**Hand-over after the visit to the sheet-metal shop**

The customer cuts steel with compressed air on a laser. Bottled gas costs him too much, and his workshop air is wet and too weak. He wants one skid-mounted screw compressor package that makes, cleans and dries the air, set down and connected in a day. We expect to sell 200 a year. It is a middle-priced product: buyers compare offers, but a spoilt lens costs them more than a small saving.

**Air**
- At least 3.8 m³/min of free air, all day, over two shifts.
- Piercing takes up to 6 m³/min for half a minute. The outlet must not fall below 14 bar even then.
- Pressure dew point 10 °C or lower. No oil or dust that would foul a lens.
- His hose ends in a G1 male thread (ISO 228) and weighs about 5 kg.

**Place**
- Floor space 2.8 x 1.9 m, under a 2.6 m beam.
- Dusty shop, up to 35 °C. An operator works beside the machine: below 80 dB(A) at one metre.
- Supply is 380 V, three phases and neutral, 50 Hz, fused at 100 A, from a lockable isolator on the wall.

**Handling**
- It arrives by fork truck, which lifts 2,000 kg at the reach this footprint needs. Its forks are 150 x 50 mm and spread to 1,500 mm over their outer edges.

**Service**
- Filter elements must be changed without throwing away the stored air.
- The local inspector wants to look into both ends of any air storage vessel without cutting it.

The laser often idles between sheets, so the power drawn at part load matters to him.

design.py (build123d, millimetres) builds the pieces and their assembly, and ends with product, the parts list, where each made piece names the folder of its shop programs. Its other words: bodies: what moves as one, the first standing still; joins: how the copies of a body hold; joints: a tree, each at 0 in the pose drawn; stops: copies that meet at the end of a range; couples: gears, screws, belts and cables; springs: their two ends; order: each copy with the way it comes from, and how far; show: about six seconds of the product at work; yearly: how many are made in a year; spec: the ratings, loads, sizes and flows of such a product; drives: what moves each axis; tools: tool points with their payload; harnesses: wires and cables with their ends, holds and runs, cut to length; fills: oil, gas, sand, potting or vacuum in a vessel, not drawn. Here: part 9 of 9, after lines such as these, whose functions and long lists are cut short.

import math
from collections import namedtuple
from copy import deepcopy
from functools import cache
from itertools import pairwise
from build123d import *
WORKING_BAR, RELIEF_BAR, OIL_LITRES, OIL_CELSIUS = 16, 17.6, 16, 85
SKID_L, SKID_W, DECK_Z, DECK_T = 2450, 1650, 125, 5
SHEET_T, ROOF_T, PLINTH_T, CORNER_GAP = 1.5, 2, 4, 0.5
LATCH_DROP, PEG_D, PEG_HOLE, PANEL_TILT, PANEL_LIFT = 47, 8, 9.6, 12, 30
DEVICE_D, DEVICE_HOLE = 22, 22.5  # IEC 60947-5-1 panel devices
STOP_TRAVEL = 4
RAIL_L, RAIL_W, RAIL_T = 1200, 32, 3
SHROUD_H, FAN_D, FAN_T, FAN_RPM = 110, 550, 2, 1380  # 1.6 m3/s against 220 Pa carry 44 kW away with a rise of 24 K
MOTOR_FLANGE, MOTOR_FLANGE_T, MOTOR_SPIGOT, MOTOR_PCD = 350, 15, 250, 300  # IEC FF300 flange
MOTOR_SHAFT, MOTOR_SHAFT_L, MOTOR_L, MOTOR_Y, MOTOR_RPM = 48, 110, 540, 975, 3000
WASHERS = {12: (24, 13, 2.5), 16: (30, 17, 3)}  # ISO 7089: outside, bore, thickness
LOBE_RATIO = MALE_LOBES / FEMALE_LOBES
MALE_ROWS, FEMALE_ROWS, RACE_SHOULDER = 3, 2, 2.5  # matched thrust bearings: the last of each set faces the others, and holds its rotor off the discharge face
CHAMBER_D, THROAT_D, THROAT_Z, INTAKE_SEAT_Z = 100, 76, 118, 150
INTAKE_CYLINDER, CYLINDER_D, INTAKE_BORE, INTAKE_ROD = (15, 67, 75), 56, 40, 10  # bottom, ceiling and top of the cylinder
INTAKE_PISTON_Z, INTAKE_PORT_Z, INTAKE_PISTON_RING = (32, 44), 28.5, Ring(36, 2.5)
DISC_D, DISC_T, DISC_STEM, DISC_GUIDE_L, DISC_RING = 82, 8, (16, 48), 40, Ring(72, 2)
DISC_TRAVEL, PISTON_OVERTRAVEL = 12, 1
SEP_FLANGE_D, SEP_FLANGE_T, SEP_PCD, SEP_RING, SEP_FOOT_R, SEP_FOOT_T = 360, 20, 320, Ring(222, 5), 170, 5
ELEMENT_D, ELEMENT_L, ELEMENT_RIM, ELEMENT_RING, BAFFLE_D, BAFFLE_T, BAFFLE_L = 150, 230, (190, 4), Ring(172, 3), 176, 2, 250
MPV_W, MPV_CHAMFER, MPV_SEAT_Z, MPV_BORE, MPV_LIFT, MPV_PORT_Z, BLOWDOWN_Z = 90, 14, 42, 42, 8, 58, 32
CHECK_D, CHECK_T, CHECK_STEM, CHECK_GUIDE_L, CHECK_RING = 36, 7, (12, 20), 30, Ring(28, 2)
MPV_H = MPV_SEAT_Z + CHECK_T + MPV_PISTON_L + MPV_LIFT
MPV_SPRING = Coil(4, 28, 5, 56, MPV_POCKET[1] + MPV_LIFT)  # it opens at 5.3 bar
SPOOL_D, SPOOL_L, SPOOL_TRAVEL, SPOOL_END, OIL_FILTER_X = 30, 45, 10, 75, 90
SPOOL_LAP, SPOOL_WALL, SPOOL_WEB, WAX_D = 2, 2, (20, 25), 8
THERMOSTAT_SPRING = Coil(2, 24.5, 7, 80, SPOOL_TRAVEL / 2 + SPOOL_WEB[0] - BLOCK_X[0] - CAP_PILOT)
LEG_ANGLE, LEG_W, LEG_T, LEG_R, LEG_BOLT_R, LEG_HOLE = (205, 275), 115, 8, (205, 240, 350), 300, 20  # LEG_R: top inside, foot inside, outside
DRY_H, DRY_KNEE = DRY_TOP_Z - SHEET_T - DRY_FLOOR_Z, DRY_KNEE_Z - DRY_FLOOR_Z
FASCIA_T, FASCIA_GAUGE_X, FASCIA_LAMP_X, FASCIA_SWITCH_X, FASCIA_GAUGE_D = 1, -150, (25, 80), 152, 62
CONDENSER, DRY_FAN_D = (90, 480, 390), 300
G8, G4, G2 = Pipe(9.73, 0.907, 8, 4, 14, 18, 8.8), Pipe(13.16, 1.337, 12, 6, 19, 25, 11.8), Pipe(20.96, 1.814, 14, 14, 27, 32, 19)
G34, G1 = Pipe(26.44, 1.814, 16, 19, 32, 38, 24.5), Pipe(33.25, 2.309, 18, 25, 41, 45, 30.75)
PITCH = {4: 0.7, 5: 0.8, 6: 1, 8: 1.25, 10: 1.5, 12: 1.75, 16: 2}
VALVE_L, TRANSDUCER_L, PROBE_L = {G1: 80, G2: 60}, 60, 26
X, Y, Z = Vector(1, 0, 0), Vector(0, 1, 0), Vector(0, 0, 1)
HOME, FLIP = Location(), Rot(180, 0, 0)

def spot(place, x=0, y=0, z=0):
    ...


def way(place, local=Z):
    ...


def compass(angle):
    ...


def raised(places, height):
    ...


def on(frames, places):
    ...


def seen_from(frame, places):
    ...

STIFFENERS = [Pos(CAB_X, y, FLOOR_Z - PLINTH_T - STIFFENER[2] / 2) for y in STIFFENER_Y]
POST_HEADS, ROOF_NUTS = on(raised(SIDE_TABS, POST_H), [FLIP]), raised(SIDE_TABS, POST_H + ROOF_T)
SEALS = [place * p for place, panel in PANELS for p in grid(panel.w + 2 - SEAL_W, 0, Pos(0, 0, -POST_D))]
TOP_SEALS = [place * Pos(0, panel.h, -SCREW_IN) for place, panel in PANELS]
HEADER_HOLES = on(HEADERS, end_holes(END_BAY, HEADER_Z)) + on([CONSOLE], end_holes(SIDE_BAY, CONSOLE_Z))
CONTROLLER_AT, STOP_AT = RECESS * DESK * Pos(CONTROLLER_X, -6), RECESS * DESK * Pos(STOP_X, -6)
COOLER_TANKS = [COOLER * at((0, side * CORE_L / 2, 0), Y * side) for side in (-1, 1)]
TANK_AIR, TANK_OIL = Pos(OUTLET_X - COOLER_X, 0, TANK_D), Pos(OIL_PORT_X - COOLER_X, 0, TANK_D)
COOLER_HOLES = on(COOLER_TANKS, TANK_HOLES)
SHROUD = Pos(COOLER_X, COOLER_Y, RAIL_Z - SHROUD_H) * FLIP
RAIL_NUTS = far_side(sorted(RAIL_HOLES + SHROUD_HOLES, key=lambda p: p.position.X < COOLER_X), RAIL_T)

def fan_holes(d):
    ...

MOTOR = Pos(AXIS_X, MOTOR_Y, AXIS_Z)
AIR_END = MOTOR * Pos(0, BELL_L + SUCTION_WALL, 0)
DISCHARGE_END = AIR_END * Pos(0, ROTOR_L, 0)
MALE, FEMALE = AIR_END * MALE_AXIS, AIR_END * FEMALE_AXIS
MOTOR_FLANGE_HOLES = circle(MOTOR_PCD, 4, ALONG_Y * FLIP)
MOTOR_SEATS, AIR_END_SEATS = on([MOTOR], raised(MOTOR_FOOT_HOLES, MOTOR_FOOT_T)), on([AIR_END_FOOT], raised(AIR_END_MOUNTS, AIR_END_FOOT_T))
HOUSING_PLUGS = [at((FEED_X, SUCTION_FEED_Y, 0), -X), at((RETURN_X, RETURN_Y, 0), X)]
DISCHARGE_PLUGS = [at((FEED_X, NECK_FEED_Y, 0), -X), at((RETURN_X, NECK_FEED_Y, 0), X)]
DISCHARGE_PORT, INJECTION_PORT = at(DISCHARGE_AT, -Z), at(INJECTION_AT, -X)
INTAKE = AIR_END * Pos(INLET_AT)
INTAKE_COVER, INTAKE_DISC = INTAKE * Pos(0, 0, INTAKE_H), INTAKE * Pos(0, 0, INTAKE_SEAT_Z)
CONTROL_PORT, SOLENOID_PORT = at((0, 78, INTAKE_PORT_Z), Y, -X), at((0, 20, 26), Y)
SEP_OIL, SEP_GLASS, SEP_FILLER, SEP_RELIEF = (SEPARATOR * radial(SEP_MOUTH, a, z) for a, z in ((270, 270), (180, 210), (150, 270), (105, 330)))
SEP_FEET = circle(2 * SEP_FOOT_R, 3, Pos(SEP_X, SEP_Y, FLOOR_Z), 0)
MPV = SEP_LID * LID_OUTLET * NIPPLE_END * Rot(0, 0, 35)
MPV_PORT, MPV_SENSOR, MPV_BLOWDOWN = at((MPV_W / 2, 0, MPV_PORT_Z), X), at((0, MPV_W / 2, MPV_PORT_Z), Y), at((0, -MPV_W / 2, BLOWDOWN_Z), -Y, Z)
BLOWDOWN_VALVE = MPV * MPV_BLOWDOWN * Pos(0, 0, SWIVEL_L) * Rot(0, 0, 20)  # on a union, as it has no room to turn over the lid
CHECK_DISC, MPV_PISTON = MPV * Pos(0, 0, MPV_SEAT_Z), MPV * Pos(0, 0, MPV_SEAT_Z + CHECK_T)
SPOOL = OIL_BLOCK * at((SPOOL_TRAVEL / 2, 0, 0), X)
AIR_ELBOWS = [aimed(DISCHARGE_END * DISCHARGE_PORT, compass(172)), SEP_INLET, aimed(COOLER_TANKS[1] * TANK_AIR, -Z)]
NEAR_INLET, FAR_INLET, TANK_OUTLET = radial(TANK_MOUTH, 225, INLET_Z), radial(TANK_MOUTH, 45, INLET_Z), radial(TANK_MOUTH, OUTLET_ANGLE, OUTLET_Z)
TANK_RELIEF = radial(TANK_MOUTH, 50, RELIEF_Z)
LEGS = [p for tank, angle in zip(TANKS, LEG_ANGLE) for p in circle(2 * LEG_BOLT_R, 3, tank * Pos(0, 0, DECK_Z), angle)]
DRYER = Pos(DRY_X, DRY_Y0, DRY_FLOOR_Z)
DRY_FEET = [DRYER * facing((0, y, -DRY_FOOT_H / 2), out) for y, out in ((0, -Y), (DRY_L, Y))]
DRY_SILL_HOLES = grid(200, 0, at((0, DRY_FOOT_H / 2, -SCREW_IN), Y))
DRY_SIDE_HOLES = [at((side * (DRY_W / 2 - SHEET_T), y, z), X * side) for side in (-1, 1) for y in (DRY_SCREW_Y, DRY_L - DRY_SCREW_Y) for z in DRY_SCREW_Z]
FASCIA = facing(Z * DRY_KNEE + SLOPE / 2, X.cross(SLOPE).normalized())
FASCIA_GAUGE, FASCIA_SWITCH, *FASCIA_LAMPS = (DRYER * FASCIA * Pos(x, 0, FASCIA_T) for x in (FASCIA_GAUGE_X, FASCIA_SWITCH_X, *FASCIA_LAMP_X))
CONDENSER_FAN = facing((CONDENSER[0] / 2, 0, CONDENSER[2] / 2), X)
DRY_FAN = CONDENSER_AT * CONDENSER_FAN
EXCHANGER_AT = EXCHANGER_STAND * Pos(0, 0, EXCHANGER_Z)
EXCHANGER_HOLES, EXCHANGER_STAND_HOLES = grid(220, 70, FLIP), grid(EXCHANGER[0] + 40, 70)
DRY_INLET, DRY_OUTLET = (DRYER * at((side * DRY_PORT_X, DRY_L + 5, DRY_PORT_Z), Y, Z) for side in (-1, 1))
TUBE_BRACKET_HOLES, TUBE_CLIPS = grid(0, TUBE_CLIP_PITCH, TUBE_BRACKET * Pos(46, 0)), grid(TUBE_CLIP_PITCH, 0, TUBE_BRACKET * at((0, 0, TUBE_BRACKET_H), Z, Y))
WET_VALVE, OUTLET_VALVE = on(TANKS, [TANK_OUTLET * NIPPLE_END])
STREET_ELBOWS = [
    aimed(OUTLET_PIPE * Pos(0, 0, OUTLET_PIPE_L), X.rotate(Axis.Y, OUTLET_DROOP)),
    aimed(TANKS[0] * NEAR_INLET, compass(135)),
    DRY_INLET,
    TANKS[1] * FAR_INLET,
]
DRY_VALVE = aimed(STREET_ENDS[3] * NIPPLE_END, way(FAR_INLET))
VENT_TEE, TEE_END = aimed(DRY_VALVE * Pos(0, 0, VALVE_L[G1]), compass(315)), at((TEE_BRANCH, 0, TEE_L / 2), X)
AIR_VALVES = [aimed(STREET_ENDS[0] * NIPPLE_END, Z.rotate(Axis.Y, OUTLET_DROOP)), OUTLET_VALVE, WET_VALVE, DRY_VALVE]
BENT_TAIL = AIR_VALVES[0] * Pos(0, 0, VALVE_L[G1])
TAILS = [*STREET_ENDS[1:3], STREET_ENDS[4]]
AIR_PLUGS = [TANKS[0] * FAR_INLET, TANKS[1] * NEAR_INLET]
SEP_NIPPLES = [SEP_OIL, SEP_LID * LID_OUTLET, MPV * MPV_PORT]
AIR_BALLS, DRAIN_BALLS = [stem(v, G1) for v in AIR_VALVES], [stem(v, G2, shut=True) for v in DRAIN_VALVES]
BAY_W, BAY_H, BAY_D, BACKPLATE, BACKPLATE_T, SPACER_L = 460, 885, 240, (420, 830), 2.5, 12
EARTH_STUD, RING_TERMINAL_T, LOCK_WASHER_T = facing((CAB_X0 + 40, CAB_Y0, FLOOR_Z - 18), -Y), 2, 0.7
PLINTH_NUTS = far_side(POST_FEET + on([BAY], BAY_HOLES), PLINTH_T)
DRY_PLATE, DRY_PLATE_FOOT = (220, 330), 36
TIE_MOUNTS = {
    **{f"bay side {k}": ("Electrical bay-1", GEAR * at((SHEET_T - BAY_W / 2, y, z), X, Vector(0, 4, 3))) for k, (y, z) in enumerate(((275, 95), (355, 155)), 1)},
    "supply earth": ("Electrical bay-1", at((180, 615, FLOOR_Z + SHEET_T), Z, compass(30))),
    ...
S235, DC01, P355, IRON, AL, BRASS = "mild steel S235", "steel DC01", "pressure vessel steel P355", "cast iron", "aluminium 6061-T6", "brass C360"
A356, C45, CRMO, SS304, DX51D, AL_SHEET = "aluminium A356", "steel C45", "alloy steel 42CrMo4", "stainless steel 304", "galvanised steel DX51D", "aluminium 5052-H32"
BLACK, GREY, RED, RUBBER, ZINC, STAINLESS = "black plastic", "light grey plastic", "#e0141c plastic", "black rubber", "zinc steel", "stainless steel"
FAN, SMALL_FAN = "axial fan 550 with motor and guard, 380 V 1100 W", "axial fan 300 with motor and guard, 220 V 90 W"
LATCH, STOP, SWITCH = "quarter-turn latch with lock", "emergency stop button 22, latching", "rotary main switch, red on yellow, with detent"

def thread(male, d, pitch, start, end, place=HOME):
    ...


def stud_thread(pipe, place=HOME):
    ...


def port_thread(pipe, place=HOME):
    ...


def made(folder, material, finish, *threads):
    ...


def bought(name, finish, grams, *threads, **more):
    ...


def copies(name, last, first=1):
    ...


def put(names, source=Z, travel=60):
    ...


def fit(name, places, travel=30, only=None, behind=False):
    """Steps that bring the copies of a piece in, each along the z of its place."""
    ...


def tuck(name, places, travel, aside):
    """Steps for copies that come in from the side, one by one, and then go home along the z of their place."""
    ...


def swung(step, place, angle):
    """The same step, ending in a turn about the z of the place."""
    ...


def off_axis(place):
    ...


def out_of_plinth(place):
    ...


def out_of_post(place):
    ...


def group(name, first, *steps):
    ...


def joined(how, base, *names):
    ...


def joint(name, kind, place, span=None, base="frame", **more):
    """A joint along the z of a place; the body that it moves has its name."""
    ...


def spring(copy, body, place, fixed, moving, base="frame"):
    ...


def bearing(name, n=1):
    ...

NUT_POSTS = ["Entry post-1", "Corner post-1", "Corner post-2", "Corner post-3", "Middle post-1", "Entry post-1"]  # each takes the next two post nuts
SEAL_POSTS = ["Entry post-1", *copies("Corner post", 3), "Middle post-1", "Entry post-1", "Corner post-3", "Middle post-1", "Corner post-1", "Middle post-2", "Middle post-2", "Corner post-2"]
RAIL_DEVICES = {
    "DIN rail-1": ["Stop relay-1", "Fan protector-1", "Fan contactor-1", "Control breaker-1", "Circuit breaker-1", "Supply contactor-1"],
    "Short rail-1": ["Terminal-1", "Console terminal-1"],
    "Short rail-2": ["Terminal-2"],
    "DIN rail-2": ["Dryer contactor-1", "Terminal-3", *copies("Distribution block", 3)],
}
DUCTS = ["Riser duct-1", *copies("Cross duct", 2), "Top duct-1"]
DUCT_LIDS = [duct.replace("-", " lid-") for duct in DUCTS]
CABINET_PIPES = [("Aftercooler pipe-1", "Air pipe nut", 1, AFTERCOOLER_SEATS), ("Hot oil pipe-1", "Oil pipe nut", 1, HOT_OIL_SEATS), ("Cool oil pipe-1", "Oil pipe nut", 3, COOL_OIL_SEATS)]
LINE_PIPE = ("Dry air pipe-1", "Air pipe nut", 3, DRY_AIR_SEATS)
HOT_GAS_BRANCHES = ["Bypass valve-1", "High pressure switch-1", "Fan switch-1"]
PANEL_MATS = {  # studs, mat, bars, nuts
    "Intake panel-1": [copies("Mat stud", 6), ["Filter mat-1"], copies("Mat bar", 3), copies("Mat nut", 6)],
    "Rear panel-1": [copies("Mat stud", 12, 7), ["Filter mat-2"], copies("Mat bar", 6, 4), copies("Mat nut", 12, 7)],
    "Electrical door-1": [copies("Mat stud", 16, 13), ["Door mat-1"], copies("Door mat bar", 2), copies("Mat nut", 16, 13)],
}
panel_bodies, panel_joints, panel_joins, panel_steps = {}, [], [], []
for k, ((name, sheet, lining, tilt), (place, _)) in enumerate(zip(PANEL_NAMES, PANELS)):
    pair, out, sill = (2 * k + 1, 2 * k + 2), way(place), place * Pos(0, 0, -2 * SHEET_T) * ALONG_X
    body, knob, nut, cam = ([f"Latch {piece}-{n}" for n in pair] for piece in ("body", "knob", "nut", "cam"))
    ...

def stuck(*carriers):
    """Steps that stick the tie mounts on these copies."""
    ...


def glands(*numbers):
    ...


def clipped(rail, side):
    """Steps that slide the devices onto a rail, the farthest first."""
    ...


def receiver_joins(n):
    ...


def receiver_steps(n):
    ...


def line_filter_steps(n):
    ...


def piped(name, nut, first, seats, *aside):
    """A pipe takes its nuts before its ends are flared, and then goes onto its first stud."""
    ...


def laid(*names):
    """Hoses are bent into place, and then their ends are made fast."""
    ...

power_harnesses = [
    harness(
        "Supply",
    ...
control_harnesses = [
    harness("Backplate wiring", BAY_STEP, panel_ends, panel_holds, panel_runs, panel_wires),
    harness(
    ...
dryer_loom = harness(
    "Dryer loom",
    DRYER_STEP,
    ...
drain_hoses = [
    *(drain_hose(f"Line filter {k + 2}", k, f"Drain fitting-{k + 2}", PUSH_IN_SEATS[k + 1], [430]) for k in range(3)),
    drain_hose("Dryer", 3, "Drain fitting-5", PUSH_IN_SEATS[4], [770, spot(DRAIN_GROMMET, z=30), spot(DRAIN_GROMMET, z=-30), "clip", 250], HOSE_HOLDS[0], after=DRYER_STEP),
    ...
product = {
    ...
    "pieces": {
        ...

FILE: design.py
        "Dew gauge nut": bought("panel nut M62 x 1.5", BLACK, 8, thread(False, FASCIA_GAUGE_D, 1.5, 0, 6)),
        "Alarm lamp": bought("signal lamp 22, yellow, 220 V", BLACK, 20, thread(True, DEVICE_D, 1.5, 0, -20)),
        "Alarm lens": bought("signal lamp 22, yellow, 220 V", "#f2c040 plastic", 4),
        "Run lamp": bought("signal lamp 22, white, 220 V", BLACK, 20, thread(True, DEVICE_D, 1.5, 0, -20)),
        "Run lens": bought("signal lamp 22, white, 220 V", "white plastic", 4),
        "Lamp nut": bought("panel nut M22 x 1.5", ZINC, 10, thread(False, DEVICE_D, 1.5, 0, 5)),
        "Switch plate": bought(SWITCH, "#f5dc10 plastic", 45, thread(True, DEVICE_D, 1.5, 0, -20)),
        "Switch knob": bought(SWITCH, RED, 30),
        "Switch contacts": bought("switch block 2 x 20 A, 220 V", BLACK, 90, thread(False, DEVICE_D, 1.5, 0, -20)),
        "Drain bulkhead": bought("push-in bulkhead fitting 10", "white plastic", 12, thread(True, 14, 1, 0, -20)),
        "Bulkhead nut": bought("panel nut M14 x 1", ZINC, 3, thread(False, 14, 1, 0, 4)),
        "Condenser": bought("finned condenser 3.5 kW", "aluminium", 6500, *(thread(False, 6, 1, 0, -6, CONDENSER_FAN * p) for p in fan_holes(DRY_FAN_D))),
        "Dryer fan frame": bought(SMALL_FAN, "black paint", 2000),
        "Dryer fan rotor": bought(SMALL_FAN, "black paint", 1000),
        "Dryer fan screw": {"bought": "ISO7380 M6x10"},
        "Refrigerant compressor": bought("hermetic rotary compressor R410A, 220 V 1000 W, with accumulator, grommets and overload", "black paint", 13500),
        "Compressor nut": {"bought": "CLINCH M6"},
        "Compressor screw": {"bought": "ISO4762 M6x35"},
        "Exchanger stand": made("exchanger_stand", DX51D, ZINC),
        "Exchanger": bought("insulated plate exchanger with water separator, 4.5 m3/min, 20 bar", "black paint", 13000, port_thread(G8, FLIP), *(port_thread(G1, p) for p in seen_from(EXCHANGER_AT, [DRY_INLET, DRY_OUTLET])), *(thread(False, 6, 1, 0, -14, p) for p in EXCHANGER_HOLES)),
        "Exchanger screw": {"bought": "ISO7380 M6x12"},
        "Dryer drain": bought("timed solenoid drain, 220 V 8 W, 20 bar", BLACK, 320, stud_thread(G8), port_thread(G4, SOLENOID_PORT)),
        "Hot gas tube": made("hot_gas_tube", "copper", "copper"),
        "Capillary": made("capillary", "copper", "copper"),
        "Bypass tube": made("bypass_tube", "copper", "copper"),
        "Suction tube": made("suction_tube", "copper", "copper"),
        "Suction lagging": bought("slit foam pipe lagging 16 x 6 x 420", "black foam", 11, material="foam", flexible=True),
        "Charging valve": bought("access valve 1/4 SAE with cap, solder stub 6", "brass", 35, material=BRASS),
        "Gauge line": bought("soft copper gauge capillary 2.5 x 800", "copper", 28, material="copper", flexible=True),
        "Filter drier": bought("copper filter drier 25 x 110", "copper", 90, material="copper"),
        "Bypass valve": bought("hot-gas bypass valve, solder ends 6", "brass", 260, material=BRASS),
        "High pressure switch": bought("refrigerant pressure switch, changes over at 42 bar, reset by hand, solder stub 6, 250 V 6 A", "brass", 65, material=BRASS),
        "Fan switch": bought("refrigerant pressure switch, closes at 26 bar and opens at 20, solder stub 6, 250 V 6 A", "brass", 60, material=BRASS),
        "Hot gas saddle": bought("braze-on saddle tee 10 x 6", "copper", 7, material="copper"),
        "Suction saddle": bought("braze-on saddle tee 16 x 6", "copper", 9, material="copper"),
        "Tube bracket": made("tube_bracket", DX51D, ZINC),
        "Tube bracket screw": {"bought": "TAPPING 4.8x13"},
        "Tube clip": bought("one-hole pipe clip 10 with silicone liner, for M8", ZINC, 9),
        "Tube clip screw": {"bought": "ISO4762 M8x16"},
        "Tube clip nut": {"bought": "ISO4032 M8"},
        "Dryer floor screw": {"bought": "TAPPING 4.8x13"},
        "Dryer gear plate": made("dryer_gear_plate", DX51D, ZINC),
        "Dryer rail screw": {"bought": "TAPPING 4.8x13"},
        "Dryer contactor": bought("contactor 12 A, coil 220 V, clip-on", GREY, 320),
        "Distribution block": bought("distribution block, 6 bridged ways of 4 mm2, clip-on", GREY, 70),
        "Capacitor": bought("motor capacitor 35 uF 450 V, twin tabs, stud M8", "aluminium", 170, thread(True, 8, PITCH[8], 0, -12)),
        "Capacitor nut": {"bought": "ISO4032 M8"},
        "Earth stud": bought("earthing weld stud M5 x 12 with flange 13", "copper", 3.4, thread(True, 5, PITCH[5], RING_TERMINAL_T, 12), material=S235),
        "Earth nut": bought("serrated nut M5", ZINC, 1.4, thread(False, 5, PITCH[5], 0, 5)),
        "Drain grommet": bought("grommet 20 x 10", RUBBER, 5, material="rubber"),
        # Under the cabinet's roof and behind its intake panel
        "Roof lining": made("roof_lining", "foam", "black foam"),
        "Mat bar": made("mat_bar", DX51D, ZINC),
        "Door mat bar": made("door_mat_bar", DX51D, ZINC),
        "Aftercooler tank": made("aftercooler_tank", AL, "aluminium", port_thread(G1, TANK_AIR)),
    },
    "bodies": {
        "frame": ["Deck-1"],
        "male rotor": [
            *("Male rotor-1", "Male suction bearing inner-1", "Male discharge bearing inner-1", *copies("Male thrust bearing inner", MALE_ROWS), "Male lock nut-1", "Male shim-1", "Seal sleeve-1"),
            *("Rotor key-1", "Rotor hub-1", "Rotor hub screw-1", "Spider-1", "Motor hub-1", "Motor hub screw-1", "Motor key-1", "Motor shaft-1"),
        ],
        "female rotor": ["Female rotor-1", "Female suction bearing inner-1", "Female discharge bearing inner-1", *copies("Female thrust bearing inner", FEMALE_ROWS), "Female lock nut-1", "Female shim-1"],
        "cooling fan": ["Fan rotor-1"],
        "dryer fan": ["Dryer fan rotor-1"],
        "intake piston": ["Intake piston-1", "Intake piston ring-1"],
        "intake disc": ["Intake disc-1", "Intake disc ring-1"],
        "pressure valve": ["Pressure valve piston-1", "Pressure valve ring-1"],
        "check disc": ["Check disc-1", "Check ring-1"],
        "thermostat": ["Thermostat sleeve-1", "Wax element-1"],
        "delivery valve": ["Air lever-1"],
        "outlet valve": ["Air lever-2"],
        "wet valve": ["Air lever-3"],
        "dry valve": ["Air lever-4"],
        "front drain": ["Drain lever-1"],
        "rear drain": ["Drain lever-2"],
        "oil drain": ["Drain lever-3"],
        "front blow off": ["Drain lever-4"],
        "rear blow off": ["Drain lever-5"],
        "vent valve": ["Drain lever-6"],
        "emergency stop": ["Stop button-1"],
        "dryer switch": ["Switch knob-1"],
        **panel_bodies,
    },
    "joins": [
        # Pipe threads also take anaerobic sealant, and the screws of coupling, fans, mounts and brackets thread locker
        # Skid, plinth, brackets and sockets: MAG. Vessel seams: submerged arc, the separator's over a TIG root run. Cooler and console: TIG.
        *(j for beam in copies("Long beam", 2) for j in joined("weld", beam, *copies("End beam", 2), *copies("Cross beam", 4), *copies("Fork tube", 2))),
        *joined("weld", "Deck-1", *copies("Long beam", 2), *copies("End beam", 2), *copies("Cross beam", 4), *copies("Anchor bar", 10), *copies("Deck nut", 6)),
        *joined("weld", "Plinth-1", *copies("Stiffener", 2), *copies("Mount pad", 15)),
        *joined("weld", "Console panel-1", "Console recess-1"),
        *joined("weld", "Cooler core-1", *copies("Cooler tank", 2), *copies("Aftercooler tank", 2)),
        *joined("weld", "Separator shell-1", "Separator head-1", "Separator flange-1", "Swirl socket-1", "Separator relief socket-1", *copies("Separator socket", 3), *copies("Separator foot", 3)),
        *joined("weld", "Separator flange-1", "Separator baffle-1"),
        *joined("weld", "Separator head-1", "Separator drain socket-1"),
        *joined("weld", "Separator socket-1", "Dip tube-1"),
        *joined("weld", "Dryer floor-1", *copies("Dryer foot", 2)),
        *receiver_joins(1),
        *receiver_joins(2),
        *(j for k, post in enumerate(NUT_POSTS) for j in joined("press", post, *copies("Post nut", 2 * k + 2, 2 * k + 1))),
        *joined("press", "Roof-1", *copies("Roof nut", 6)),
        *joined("press", "Cooler rail-1", *copies("Rail nut", 6)),
        *joined("press", "Cooler rail-2", *copies("Rail nut", 12, 7)),
        *joined("press", "Plinth-1", *copies("Plinth nut", len(PLINTH_NUTS))),
        *joined("press", "Fan shroud-1", *copies("Fan nut", 4)),
        *joined("press", "Electrical bay-1", *copies("Bay nut", 4)),
        *joined("press", "Dryer floor-1", *copies("Compressor nut", 3)),
        *([f"{rotor} {end} bearing inner-1", f"{rotor} rotor-1", "press"] for rotor in ("Male", "Female") for end in ("suction", "discharge")),
        *joined("press", "Male rotor-1", *copies("Male thrust bearing inner", MALE_ROWS)),
        *joined("press", "Female rotor-1", *copies("Female thrust bearing inner", FEMALE_ROWS)),
        *joined("press", "Rotor housing-1", "Male suction bearing outer-1", "Female suction bearing outer-1", *copies("Housing dowel", 2)),
        *joined("press", "Discharge housing-1", "Male discharge bearing outer-1", "Female discharge bearing outer-1"),
        ["Seal sleeve-1", "Male rotor-1", "press"],
        ["Shaft seal-1", "Seal cover-1", "press"],
        ["Wax element-1", "Thermostat sleeve-1", "press"],
        ["Intake disc ring-1", "Intake disc-1", "glue"],  # both seat rings are bonded, so that the flow can't lift them out
        ["Check ring-1", "Check disc-1", "glue"],
        ["Bearing nozzle-1", "Rotor housing-1", "glue"],  # thread locker
        ["Cable grommet-1", "Entry post-1", "snap"],  # a grommet's rubber lip is buttoned through the sheet
        ["Outlet grommet-1", "Front header-1", "snap"],
        *([f"Air baffle-{n}", f"{tank}-{n}", "glue"] for n in (1, 2) for tank in ("Cooler tank", "Aftercooler tank")),
        ["Roof lining-1", "Roof-1", "glue"],
        *panel_joins,
        *(j for sheet, (studs, *_) in PANEL_MATS.items() for j in joined("weld", sheet, *studs)),  # by capacitor discharge, which leaves the face unmarked
        *([f"Panel seal-{k}", post, "glue"] for k, post in enumerate(SEAL_POSTS, 1)),
        ["Header seal-1", "Front header-1", "glue"],
        ["Header seal-2", "Rear header-1", "glue"],
        ["Console seal-1", "Console panel-1", "glue"],
        ["Bay seal-1", "Middle post-1", "glue"],
        ["Bay seal-2", "Entry post-1", "glue"],
        *joined("glue", "Electrical bay-1", "Bay top seal-1", "Sink gasket-1"),
        *joined("glue", "Roof-1", *copies("Roof seal", 3)),
        *joined("clamp", "Intake hose-1", *copies("Hose clip", 2)),
        # The nuts of compression fittings close a cutting ring on each line
        *joined("crimp", "Scavenge pick up-1", "Tube fitting-1", "Scavenge union-1"),
        *joined("crimp", "Scavenge line-1", "Scavenge union-1", "Scavenge valve-1"),
        *joined("crimp", "Control line-1", "Tube fitting-2", "Tube fitting-3"),
        # The refrigerant circuit is torch-brazed with silver solder
        *joined("solder", "Hot gas tube-1", "Refrigerant compressor-1", "Condenser-1", *copies("Hot gas saddle", 3)),
        *([name, f"Hot gas saddle-{k}", "solder"] for k, name in enumerate(HOT_GAS_BRANCHES, 1)),
        ["Charging valve-1", "Suction saddle-1", "solder"],
        *joined("solder", "Filter drier-1", "Condenser-1", "Capillary-1"),
        *joined("solder", "Exchanger-1", "Capillary-1", "Bypass tube-1", "Suction tube-1", "Gauge line-1"),
        ["Bypass tube-1", "Bypass valve-1", "solder"],
        *joined("solder", "Suction tube-1", "Refrigerant compressor-1", "Suction saddle-1"),
        ["Suction lagging-1", "Suction tube-1", "glue"],
        ["Gauge line-1", "Dew gauge case-1", "solder"],
        *joined("crimp", "Delivery hose-1", "Bent tail-1", "Hose tail-1"),
        *joined("crimp", "Wet air hose-1", "Hose tail-3", "Hose tail-2"),
        *(j for name, nut, first, _ in CABINET_PIPES + [LINE_PIPE] for j in joined("crimp", name, *copies(nut, first + 1, first))),
        *joined("press", "Drain tube-1", "Drain trap-1", "Drain bulkhead-1"),  # the collets of push-in fittings grip it
        *(j for rail, devices in RAIL_DEVICES.items() for j in joined("clamp", rail, *devices)),
        *joined("glue", "Backplate-1", *DUCTS),
        *([lid, duct, "snap"] for lid, duct in zip(DUCT_LIDS, DUCTS)),
        *([f"Tie mount-{k}", carrier, "glue"] for k, (carrier, _) in enumerate(TIE_MOUNTS.values(), 1)),
        ["Drain grommet-1", "Dryer floor-1", "snap"],
        *([f"Earth stud-{k}", sheet, "weld"] for k, sheet in enumerate(("Dryer front-1", "Electrical bay-1", "Electrical door-1"), 1)),
    ],
    "joints": [
        joint("male rotor", "hinge", MALE * FLIP),
        joint("female rotor", "hinge", FEMALE * FLIP),
        joint("cooling fan", "hinge", SHROUD * Pos(0, 0, 0.15 * FAN_D) * FLIP),
        joint("dryer fan", "hinge", DRY_FAN * Pos(0, 0, 0.15 * DRY_FAN_D) * FLIP),
        joint("intake piston", "slide", INTAKE * Pos(0, 0, INTAKE_PISTON_Z[1]), [0, DISC_TRAVEL], holds_by="load"),
        joint("intake disc", "slide", INTAKE_DISC * FLIP, [0, DISC_TRAVEL], holds_by="load"),
        joint("pressure valve", "slide", MPV_PISTON, [0, MPV_LIFT], holds_by="load"),
        joint("check disc", "slide", MPV_PISTON * FLIP, [0, MPV_LIFT], "pressure valve", holds_by="load", after={"pressure valve": MPV_LIFT}),
        joint("thermostat", "slide", SPOOL * FLIP, [0, SPOOL_TRAVEL], holds_by="load"),
        *(joint(name, "hinge", AIR_BALLS[k] * FLIP, [0, 90], holds_by=[f"Air valve-{k + 1}", f"Air lever-{k + 1}"]) for k, name in enumerate(("delivery valve", "outlet valve", "wet valve", "dry valve"))),
        *(joint(name, "hinge", DRAIN_BALLS[k], [0, 90], holds_by=[f"Drain valve-{k + 1}", f"Drain lever-{k + 1}"]) for k, name in enumerate(("front drain", "rear drain", "oil drain", "front blow off", "rear blow off", "vent valve"))),
        joint("emergency stop", "slide", STOP_AT * FLIP, [0, STOP_TRAVEL], holds_by=["Stop body-1", "Stop button-1"]),
        joint("dryer switch", "hinge", FASCIA_SWITCH * FLIP, [0, 90], holds_by=["Switch plate-1", "Switch knob-1"]),
        *panel_joints,
    ],
    "stops": [
        {"joint": "intake piston", "at": 0, "between": ["Intake piston-1", "Intake lid-1"]},
        {"joint": "intake piston", "at": DISC_TRAVEL, "between": ["Intake piston-1", "Intake disc-1"]},
        {"joint": "intake disc", "at": 0, "between": ["Intake disc-1", "Intake cover-1"]},
        {"joint": "intake disc", "at": DISC_TRAVEL, "between": ["Intake disc-1", "Intake piston-1"]},
        {"joint": "pressure valve", "at": 0, "between": ["Check disc-1", "Pressure valve body-1"]},
        {"joint": "pressure valve", "at": MPV_LIFT, "between": ["Pressure valve piston-1", "Pressure valve cap-1"]},
        {"joint": "check disc", "at": 0, "between": ["Check disc-1", "Pressure valve piston-1"]},
        {"joint": "check disc", "at": MPV_LIFT, "between": ["Check disc-1", "Pressure valve body-1"]},
    ],
    "couples": [{"follows": "female rotor", "drive": "male rotor", "ratio": -LOBE_RATIO, "between": ["Female rotor-1", "Male rotor-1"]}],
    "springs": [
        spring("Piston spring-1", "intake piston", INTAKE, INTAKE_CYLINDER[1], INTAKE_PISTON_Z[1]),
        spring("Disc spring-1", "intake disc", INTAKE, INTAKE_CYLINDER[2], INTAKE_SEAT_Z - DISC_T),
        spring("Pressure valve spring-1", "pressure valve", MPV, MPV_H, MPV_H - MPV_SPRING.fitted),
        spring("Check spring-1", "check disc", MPV_PISTON, CHECK_GUIDE_L, CHECK_STEM[1], "pressure valve"),
        spring("Thermostat spring-1", "thermostat", SPOOL, SPOOL_WEB[0] - THERMOSTAT_SPRING.fitted, SPOOL_WEB[0]),
    ],
    "drives": [
        {"joint": "male rotor", "by": ["Motor-1", "Motor shaft-1"], "rated": 118, "peak": 177, "speed": 6 * MOTOR_RPM, "brake": False},
        {"joint": "cooling fan", "by": ["Fan frame-1", "Fan rotor-1"], "rated": 7.6, "peak": 14, "speed": 6 * FAN_RPM, "brake": False},
        {"joint": "dryer fan", "by": ["Dryer fan frame-1", "Dryer fan rotor-1"], "rated": 0.6, "peak": 1, "speed": 6 * FAN_RPM, "brake": False},
    ],
    "harnesses": [*power_harnesses, *control_harnesses, dryer_loom, *drain_hoses],
    "tools": [{"on": "Air valve-2", "at": spot(AIR_VALVES[1], z=VALVE_L[G1]), "payload_kg": 5}],  # the user's hose hangs on the outlet
    "fills": [{"in": "Separator shell-1", "of": "mineral oil", "litres": OIL_LITRES}],
    "order": [
        # Skid
        {"put": ["Long beam-1"]},
        put([*copies("Cross beam", 4), *copies("Fork tube", 2)], Y),
        put("Long beam-2", Y),
        put("End beam-1", -X),
        put("End beam-2", X),
        group("deck", "Deck-1", put([*copies("Anchor bar", 10), *copies("Deck nut", 6)], -Z)),
        put("@deck"),
        group("plinth", "Plinth-1", *(swung(put(f"Stiffener-{k}", -Z, 100), place, 40) for k, place in enumerate(STIFFENERS, 1)), put(copies("Mount pad", 15), -Z, 100), *tuck("Plinth nut", PLINTH_NUTS, 15, out_of_plinth), *glands(6), *stuck("Plinth-1")),
        put("@plinth"),
        *(put(copies(name, 4), Z, 130) for name in ("Plinth washer", "Plinth bolt")),
        put(copies("Isolator", 6)),
        put(copies("Isolator screw", 12)),
        # Air end and motor
        group("rotors", "Male rotor-1", put("Female rotor-1", X)),
        group("seal cover", "Seal cover-1", put(["Shaft seal-1", "Seal cover ring-1"], Y)),

        group("motor", ["Motor-1", "Motor shaft-1"], put("Motor gland-2", -X), put("Motor key-1", X), put("Motor hub-1", Y), put("Motor hub screw-1", X), put("Spider-1", Y)),
        group("intake piston", "Intake piston-1", put("Intake piston ring-1", -Z)),
        group("intake cover", "Intake cover-1", put("Intake cover ring-1", -Z)),
        group(
            "intake valve",
            "Intake body-1",
            *(put(name, -Z, 130) for name in ("Piston spring-1", "@intake piston", ["Lid washer-1", "Intake ring-1"], "Intake lid-1")),
            *(put(name, Z, 90) for name in ("Disc spring-1", "Intake disc-1", "Intake disc ring-1", "@intake cover", copies("Intake cover screw", 4))),
            put("Load solenoid-1", Y),
            put("Tube fitting-3", Z, 20),
        ),
        group(
            "drive train",
            "Rotor housing-1",
            put(bearing("Male suction"), -Y),
            put(bearing("Female suction"), Y, 240),
            put("@rotors", Y, 350),
            put(["Housing ring-1", *copies("Oilway ring", 2), *copies("Housing dowel", 2)], Y, 170),
            put("Discharge housing-1", Y, 170),
            put(["Male shim-1", "Female shim-1"], Y, 140),
            put(bearing("Male discharge"), Y, 140),
            put(bearing("Female discharge"), Y, 140),
            *(put(bearing("Male thrust", k + 1), Y, 90) for k in range(MALE_ROWS)),
            *(put(bearing("Female thrust", k + 1), Y, 90) for k in range(FEMALE_ROWS)),
            put(["Male lock nut-1", "Female lock nut-1", "Outlet cover ring-1", *copies("Housing screw", 8)], Y),
            put(["Male clamp ring-1", "Female clamp ring-1"], Y),
            put("Outlet cover-1", Y),
            put(["Temperature probe-1", *copies("Outlet cover screw", 8)], Y),
            *(put(name, -Y, 110) for name in ("Seal sleeve-1", "@seal cover", copies("Seal cover screw", 6))),
            put("Rotor key-1", X),
            put("Rotor hub-1", -Y),
            put("Rotor hub screw-1", X),
            put("Bell housing-1", -Y, 130),
            put(copies("Bell screw", 4), -Y),
            put("@motor", -Y, 160),
            *tuck("Motor flange bolt", on([MOTOR], raised(MOTOR_FLANGE_HOLES, MOTOR_FLANGE_T)), 40, lambda p: [way(p, X) * 100]),
            put("Oil elbow-4", -X),
            put(["Scavenge valve-1", "Eye bolt-1"]),
            put("Bearing nozzle-1", -X),
            *fit("Oilway plug", on([AIR_END], HOUSING_PLUGS) + on([DISCHARGE_END], DISCHARGE_PLUGS)),
            put(["Air end foot-1", "Air elbow-1"], -Z),
            put(copies("Air end bolt", 2), -Z),
            put("@intake valve"),
            put(copies("Intake screw", 4), Z, 40),
        ),
        put("@drive train"),
        *tuck("Mount washer", MOTOR_SEATS + AIR_END_SEATS, 10, off_axis),
        *tuck("Motor foot bolt", MOTOR_SEATS, 42, off_axis),
        *tuck("Mount bolt", AIR_END_SEATS, 28, off_axis),
        # Electrical bay
        group(
            "backplate",
            "Backplate-1",
            put(["DIN rail-1", *copies("Short rail", 2)], -X),
            put(copies("Gear screw", 20, 15), -X),
            *(step for rail in ("DIN rail-1", *copies("Short rail", 2)) for step in clipped(rail, -Y)),
            group("main breaker", "Main breaker-1", put("Tap fuses-1", Y), put(copies("Tap screw", 2), Y)),
            put("@main breaker", -X),
            put(["Inverter-1", "Transformer-1", "Earth bar-1", DUCTS[0]], -X, 90),
            put(DUCTS[1:], -X),
            put(copies("Gear screw", 14), -X),
            *stuck("Backplate-1"),
        ),
        group(
            "electrical bay",
            "Electrical bay-1",
            put(copies("Bay nut", 4), X),
            put("Earth stud-2", -Y, 15),
            put("Motor gland-1", X),
            put("Power gland nut-2", -X),
            put(["Sink gasket-1", *copies("Backplate spacer", 4)], -X),
            put("@backplate", -X, BAY_D),
            put(copies("Backplate screw", 4), -X),
            put(["Power gland-1", "Exit filter-1"], -Y),
            put(copies("Exit filter screw", 4), -Y),
            put("Power gland nut-1", Y, 15),
            *glands(1, 2, 3, 4, 5),
            put("Earth nut-2", -Y, 15),
            put("Door switch-1", -Z, 15),
            put(copies("Switch rivet", 2), -Z, 15),
            *stuck("Electrical bay-1"),
        ),
        put("@electrical bay"),
        put(copies("Bay screw", 4), Z, 15),
        put(DUCT_LIDS[0], -X),
        put(DUCT_LIDS[1:], -X),
        put([*copies("Motor terminal nut", 4), *copies("Earth washer", 3, 2)], Z, 80),
        put(["Terminal box lid-1", *copies("Earth screw", 3, 2)]),
        put(copies("Terminal box screw", 4)),
        # Air filter
        group("intake hose", "Intake hose-1", put("Hose clip-1", -Z), put("Hose clip-2", -Y)),
        group("air filter", ["Air filter-1", "Air cartridge-1", "Dust cap-1"], put("Air filter bracket-1", -Z), put(copies("Air filter bolt", 2), -Z, 25), put("@intake hose", Y)),
        put("@air filter"),
        put(copies("Bracket bolt", 2), Z, 25),
        # Separator
        group("separator flange", "Separator flange-1", put("Separator baffle-1", -Z)),
        group("pressure piston", "Pressure valve piston-1", put("Pressure valve ring-1"), *(put(name, -Z) for name in ("Check spring-1", "Check disc-1", "Check ring-1"))),
        group("pressure valve", "Pressure valve body-1", *(put(name, Z, 100) for name in ("@pressure piston", "Pressure valve spring-1", "Pressure valve cap-1", copies("Pressure valve screw", 4)))),
        group("sleeve", "Thermostat sleeve-1", put(["Wax element-1", "Wax pin-1"], X)),
        group("thermostat cap", "Thermostat cap-1", put("Thermostat ring-1", X)),
        group(
            "thermostat",
            "Thermostat block-1",
            *(put(name, -X, 130) for name in ("@sleeve", "Thermostat spring-1", "@thermostat cap", copies("Thermostat screw", 4))),
            put("Filter spigot-1", -Z),
            put(copies("Oil nipple", 2)),
        ),
        group(
            "separator",
            "Separator shell-1",
            put("Swirl socket-1", X, 110),
            *fit("Separator socket", [SEP_OIL, SEP_GLASS, SEP_FILLER]),
            put("Separator relief socket-1", way(SEP_RELIEF)),
            {"put": ["Dip tube-1"], "path": [Y * 30, Z * -320]},
            put("Separator head-1", -Z),
            put("Separator drain socket-1", -Z),
            put("@separator flange", Z, BAFFLE_L + 20),
            *(put(f"Separator foot-{k}", way(place, X)) for k, place in enumerate(SEP_FEET, 1)),
            put("Element ring-1"),
            put("Separator element-1", Z, ELEMENT_L + 20),
            *(put(name) for name in ("Separator ring-1", "Separator lid-1", copies("Separator lid washer", 8), copies("Separator lid bolt", 8))),
            put(["Separator nipple-2", "Transducer-1", "Tube fitting-1", "Tube fitting-2"]),
            put("@pressure valve"),
            *fit("Separator nipple", SEP_NIPPLES, only=(1, 3)),
            put("Transducer-2", way(MPV * MPV_SENSOR)),
            *(put(name, way(BLOWDOWN_VALVE)) for name in ("Blowdown union-1", "Blowdown solenoid-1")),
            put("Silencer-1", way(BLOWDOWN_VALVE * SOLENOID_PORT), 15),
            put("@thermostat", -Y),
            put("Oil filter-1", -Z, 30),
            put("Sight glass-1", way(SEP_GLASS)),
            put("Filler plug-1", way(SEP_FILLER)),
            put(["Air elbow-2", "Oil elbow-3"], X),
            put("Relief elbow-3", way(SEP_RELIEF)),
            put("Safety valve-3", Z, 20),
            put("Drain elbow-1", -Z, 20),
            put(["Drain valve-3", "Drain lever-3"], -X, 20),
            put("Oil drain plug-1", -X, 20),
        ),
        put("@separator"),
        *tuck("Separator foot bolt", raised(SEP_FEET, SEP_FOOT_T), 25, lambda p: [way(p, X) * 50]),
        *(step for pipe in CABINET_PIPES[1:] for step in piped(*pipe, compass(-45) * 50, Z * 500)),
        put("Scavenge pick up-1", Z, ELEMENT_L + 40),
        put("Scavenge union-1"),
        *laid("Scavenge line-1", "Control line-1"),
        *piped(*CABINET_PIPES[0]),
        # Frame and roof of the cabinet
        *(group(post, post, *fit("Post nut", HEADER_HOLES, 8, [n for n in range(1, 13) if NUT_POSTS[(n - 1) // 2] == post], behind=True), *stuck(post)) for post in dict.fromkeys(NUT_POSTS)),
        *(put(f"@{post}") for post in dict.fromkeys(NUT_POSTS)),
        put("Middle post-2"),
        put([*copies("Post screw", 10), *copies("Panel peg", 12)], Z, 15),
        *fit("Panel seal", SEALS, 60),
        group(
            "console",
            "Console panel-1",
            put("Console recess-1", X),
            put(["Controller-1", "Controller screen-1"], way(STOP_AT)),
            put(["Stop body-1", "Stop button-1"], way(STOP_AT)),
            put(["Stop contacts-1", *copies("Controller screw", 4)], -way(STOP_AT)),
        ),
        put("@console", Z, 300),
        *({"put": [f"Header screw-{k + 1}"], "path": [way(HEADER_HOLES[k]) * 25, X * 25, Z * 200]} for k in range(8, 12)),
        put("Bay seal-1", -Y, 15),
        put("Bay seal-2", Y, 15),
        put("Bay top seal-1", X),
        put("Front header-1", -Y),
        put("Rear header-1", Y),
        *stuck("Rear header-1"),
        *fit("Header screw", raised(HEADER_HOLES, SHEET_T), 15, range(1, 9)),
        put(["Cable grommet-1", "Outlet grommet-1"], -Y),
        *(group(f"rail {n}", f"Cooler rail-{n}", *fit("Rail nut", RAIL_NUTS, 8, range(6 * n - 5, 6 * n + 1))) for n in (1, 2)),
        group("shroud", "Fan shroud-1", put(copies("Fan nut", 4)), put(["Fan frame-1", "Fan rotor-1"], -Z), put(copies("Fan screw", 4), -Z)),
        group("roof", "Roof-1", *tuck("Roof nut", ROOF_NUTS, 10, lambda p: [way(p, Y) * 40]), put("Roof lining-1", -Z)),
        group(
            "cooler",
            "Cooler core-1",
            *fit("Cooler tank", COOLER_TANKS),
            *fit("Aftercooler tank", COOLER_TANKS),
            put(["Air elbow-3", "Oil elbow-1"], Y),
            put("Oil elbow-2", -Y),
            put("@rail 1", X),
            put("@rail 2", -X),
            *stuck("Cooler rail-2"),
            *fit("Cooler bolt", raised(COOLER_HOLES, RAIL_T)),
            put(copies("Air baffle", 2), Z, 80),
            put("@shroud", -Z),
            put(copies("Shroud screw", 4), -Z),
            put("@roof"),
            put(copies("Rail screw", 8)),
        ),
        put("@cooler", Z, 400),
        *tuck("Roof screw", raised(POST_HEADS, SHEET_T), 190, out_of_post),
        *fit("Header seal", TOP_SEALS[:2]),
        put("Console seal-1", -X),
        *fit("Roof seal", TOP_SEALS[3:]),
        put("Outlet pipe-1", -Y, 230),
        *laid("Discharge hose-1", "Injection hose-1"),
        put("Earth washer-1", -Y),
        put("Earth screw-1", -Y),
        # Dryer
        group("condenser", "Condenser-1", put(["Dryer fan frame-1", "Dryer fan rotor-1"], X), put(copies("Dryer fan screw", 4), X), put("Tube bracket-1"), put(copies("Tube bracket screw", 2)), *stuck("Condenser-1")),
        group("exchanger", "Exchanger-1", put(copies("Exchanger stand", 2), -Z), put(["Dryer drain-1", *copies("Exchanger screw", 4)], -Z), put("Drain fitting-5", -Y)),
        group("dryer gear", "Dryer gear plate-1", put("DIN rail-2", Y), put(copies("Dryer rail screw", 2), Y), *clipped("DIN rail-2", -X), *stuck("Dryer gear plate-1")),
        group(
            "dryer front",
            "Dryer front-1",
            *(put(name, Y) for name in ("Earth stud-1", "Earth nut-1")),
            put("Dryer fascia-1", way(FASCIA)),
            put([f"Dew gauge {piece}-1" for piece in ("case", "dial", "pointer", "window")], way(FASCIA)),
            *(put(unit, way(FASCIA)) for unit in (["Alarm lamp-1", "Alarm lens-1"], ["Run lamp-1", "Run lens-1"], ["Switch plate-1", "Switch knob-1"])),
            put(["Dew gauge nut-1", "Switch contacts-1", *copies("Lamp nut", 2)], -way(FASCIA)),
        ),
        group(
            "dryer base",
            "Dryer floor-1",
            *fit("Dryer foot", DRY_FEET),
            put(copies("Compressor nut", 3), -Z),
            put("Drain bulkhead-1", -X),
            put("Bulkhead nut-1", X),
            put(["Drain grommet-1", "Capacitor-1"]),
            put("Capacitor nut-1", -Z),
            *glands(7),
            *stuck("Dryer floor-1"),
        ),
        put("@dryer base"),
        put(copies("Dryer foot screw", 4), Z, 20),
        put("@dryer front", -Y),
        put("Dryer back-1", Y),
        *tuck("Dryer sill screw", on(DRY_FEET, raised(DRY_SILL_HOLES, SHEET_T)), 20, lambda p: [way(p, Y) * 150]),
        {"put": ["@dryer gear"], "path": [Z * 15, Y * 80, Z * DRY_H]},
        *({"put": [screw], "path": [Z * (DRY_PLATE[1] + 20), Y * 100, Z * DRY_H]} for screw in copies("Dryer floor screw", 10, 9)),
        {"put": ["@exchanger"], "path": [Y * -40, Z * DRY_H]},
        *(put(name) for name in ("@condenser", copies("Dryer floor screw", 4), copies("Dryer floor screw", 8, 5), "Refrigerant compressor-1", copies("Compressor screw", 3))),
        *(put(name) for name in (["Hot gas tube-1", "Suction tube-1", "Filter drier-1"], copies("Hot gas saddle", 3), HOT_GAS_BRANCHES, ["Capillary-1", "Bypass tube-1"])),
        *(put(name, X, 20) for name in ("Suction saddle-1", "Charging valve-1")),
        put(copies("Tube clip", 2)),
        put(copies("Tube clip screw", 2)),
        *tuck("Tube clip nut", on(TUBE_CLIPS, [FLIP]), 15, lambda _: [-X * 150]),
        *laid("Suction lagging-1", "Gauge line-1"),
        put([*copies("Cable clip", 3), *copies("Drain clip", 3)]),
        put(copies("Clip screw", 6)),
        put("Dryer left side-1", -X),
        put("Dryer right side-1", X),
        *fit("Dryer side screw", on([DRYER], raised(DRY_SIDE_HOLES, SHEET_T))),
        put("Dryer lid-1"),
        put(copies("Dryer lid screw", 4)),
        *panel_steps,
        # Receivers
        receiver_steps(2),
        put("@receiver 2"),
        receiver_steps(1),
        put("@receiver 1"),
        *tuck("Leg washer", raised(LEGS, LEG_T), 20, lambda p: [way(p, X) * 130]),
        *tuck("Leg bolt", raised(LEGS, LEG_T + WASHERS[16][2]), 40, lambda p: [way(p, X) * 130]),
        *fit("Port plug", AIR_PLUGS),
        put(copies("Relief elbow", 2), way(TANK_RELIEF), 20),
        put(copies("Safety valve", 2), Z, 20),
        # Air line
        *(step for n in (1, 2, 3, 4) for step in line_filter_steps(n)),
        *(put(name, way(TANK_OUTLET)) for name in ("Line nipple-1", ["Air valve-3", "Air lever-3"], "Long nipple-1", "@line filter 1", "Brass elbow-1")),
        *(put(name, way(TANK_OUTLET)) for name in ("Line nipple-6", ["Air valve-2", "Air lever-2"])),
        *(put(name, Y) for n in (2, 3, 4) for name in (f"Line nipple-{n}", f"@line filter {n}")),
        put("Filter stand-1", X, 140),
        put([*copies("Stand screw", 2), *copies("Filter head screw", 2)], Z, 25),
        *fit("Street elbow", STREET_ELBOWS),
        put("Air elbow-4", Y),
        *(put(name, way(DRY_VALVE)) for name in ("Line nipple-7", ["Air valve-4", "Air lever-4"], "Vent tee-1")),
        put(["Drain valve-6", "Drain lever-6"], way(VENT_TEE, X)),
        put("Line nipple-5", way(BENT_TAIL)),
        put(["Air valve-1", "Air lever-1"], way(BENT_TAIL)),
        put("Bent tail-1", way(BENT_TAIL), 25),
        *fit("Hose tail", TAILS),
        *piped(*LINE_PIPE),
        *laid("Delivery hose-1", "Wet air hose-1", "Drain tube-1"),
        *stuck("Receiver shell-1"),
        put("Drain manifold-1"),
        put(copies("Manifold screw", 2)),
    ],
    "show": [
        {"move": {"delivery valve": 90, **{f"latch {n}": 90 for n in (5, 6, 7, 8)}}, "seconds": 0.5},
        {"move": {"electrical door": PANEL_TILT, "service panel": PANEL_TILT}, "seconds": 0.7},
        {"move": {"electrical door": 0}, "seconds": 0.5},  # its switch frees the drive
        {"move": {"latch 5": 0, "latch 6": 0, "dryer switch": 90, "delivery valve": 0}, "seconds": 0.6},
        {"move": {"intake disc": DISC_TRAVEL, "pressure valve": MPV_LIFT, "thermostat": SPOOL_TRAVEL, "male rotor": 360, "cooling fan": 180, "dryer fan": 180}, "seconds": 0.8},
        {"move": {"male rotor": 2160, "cooling fan": 1080, "dryer fan": 1080, "front drain": 90}, "seconds": 3, "steady": True},
        {"move": {"emergency stop": STOP_TRAVEL, "intake piston": DISC_TRAVEL, "intake disc": 0, "pressure valve": 0}, "seconds": 0.4},
    ],
    "spec": {
        "size": [SKID_L, SKID_W, 2305],
        "grams": 1500000,
        "volts": 380,
        "watts": 37000,
        "hot": {"Separator element-1": OIL_CELSIUS, "Wax element-1": OIL_CELSIUS},  # no heaters: the oil keeps them so warm
        "loads": [{"in": vessel, "bar": RELIEF_BAR} for vessel in ("Separator shell-1", "Receiver shell-1", "Receiver shell-2", "Filter bowl-1")],
        "flows": [
            {
                "of": "air",
                "bar": WORKING_BAR,
                "in": spot(AIR_ELBOWS[0]),
                "out": spot(AIR_VALVES[1], z=VALVE_L[G1] - 5),
                "open": {"pressure valve": MPV_LIFT, "outlet valve": 0},
                "shut": {"pressure valve": MPV_LIFT, "outlet valve": 90},
                "bore": 5,  # 19 or more in pipes and hoses; cooler and elements split the air into many narrow ways
            },
            *(  # cold oil passes the cooler by; hot oil goes through it
                {"of": "oil", "bar": WORKING_BAR, "in": spot(SEP_OIL), "out": spot(AIR_END * INJECTION_PORT), "open": {"thermostat": travel}, "bore": 5}
                for travel in (0, SPOOL_TRAVEL)
            ),
        ],
        "mates": [["Air valve-2", "G1 port", spot(AIR_VALVES[1], z=VALVE_L[G1]), way(OUTLET_VALVE)]],
    },
}
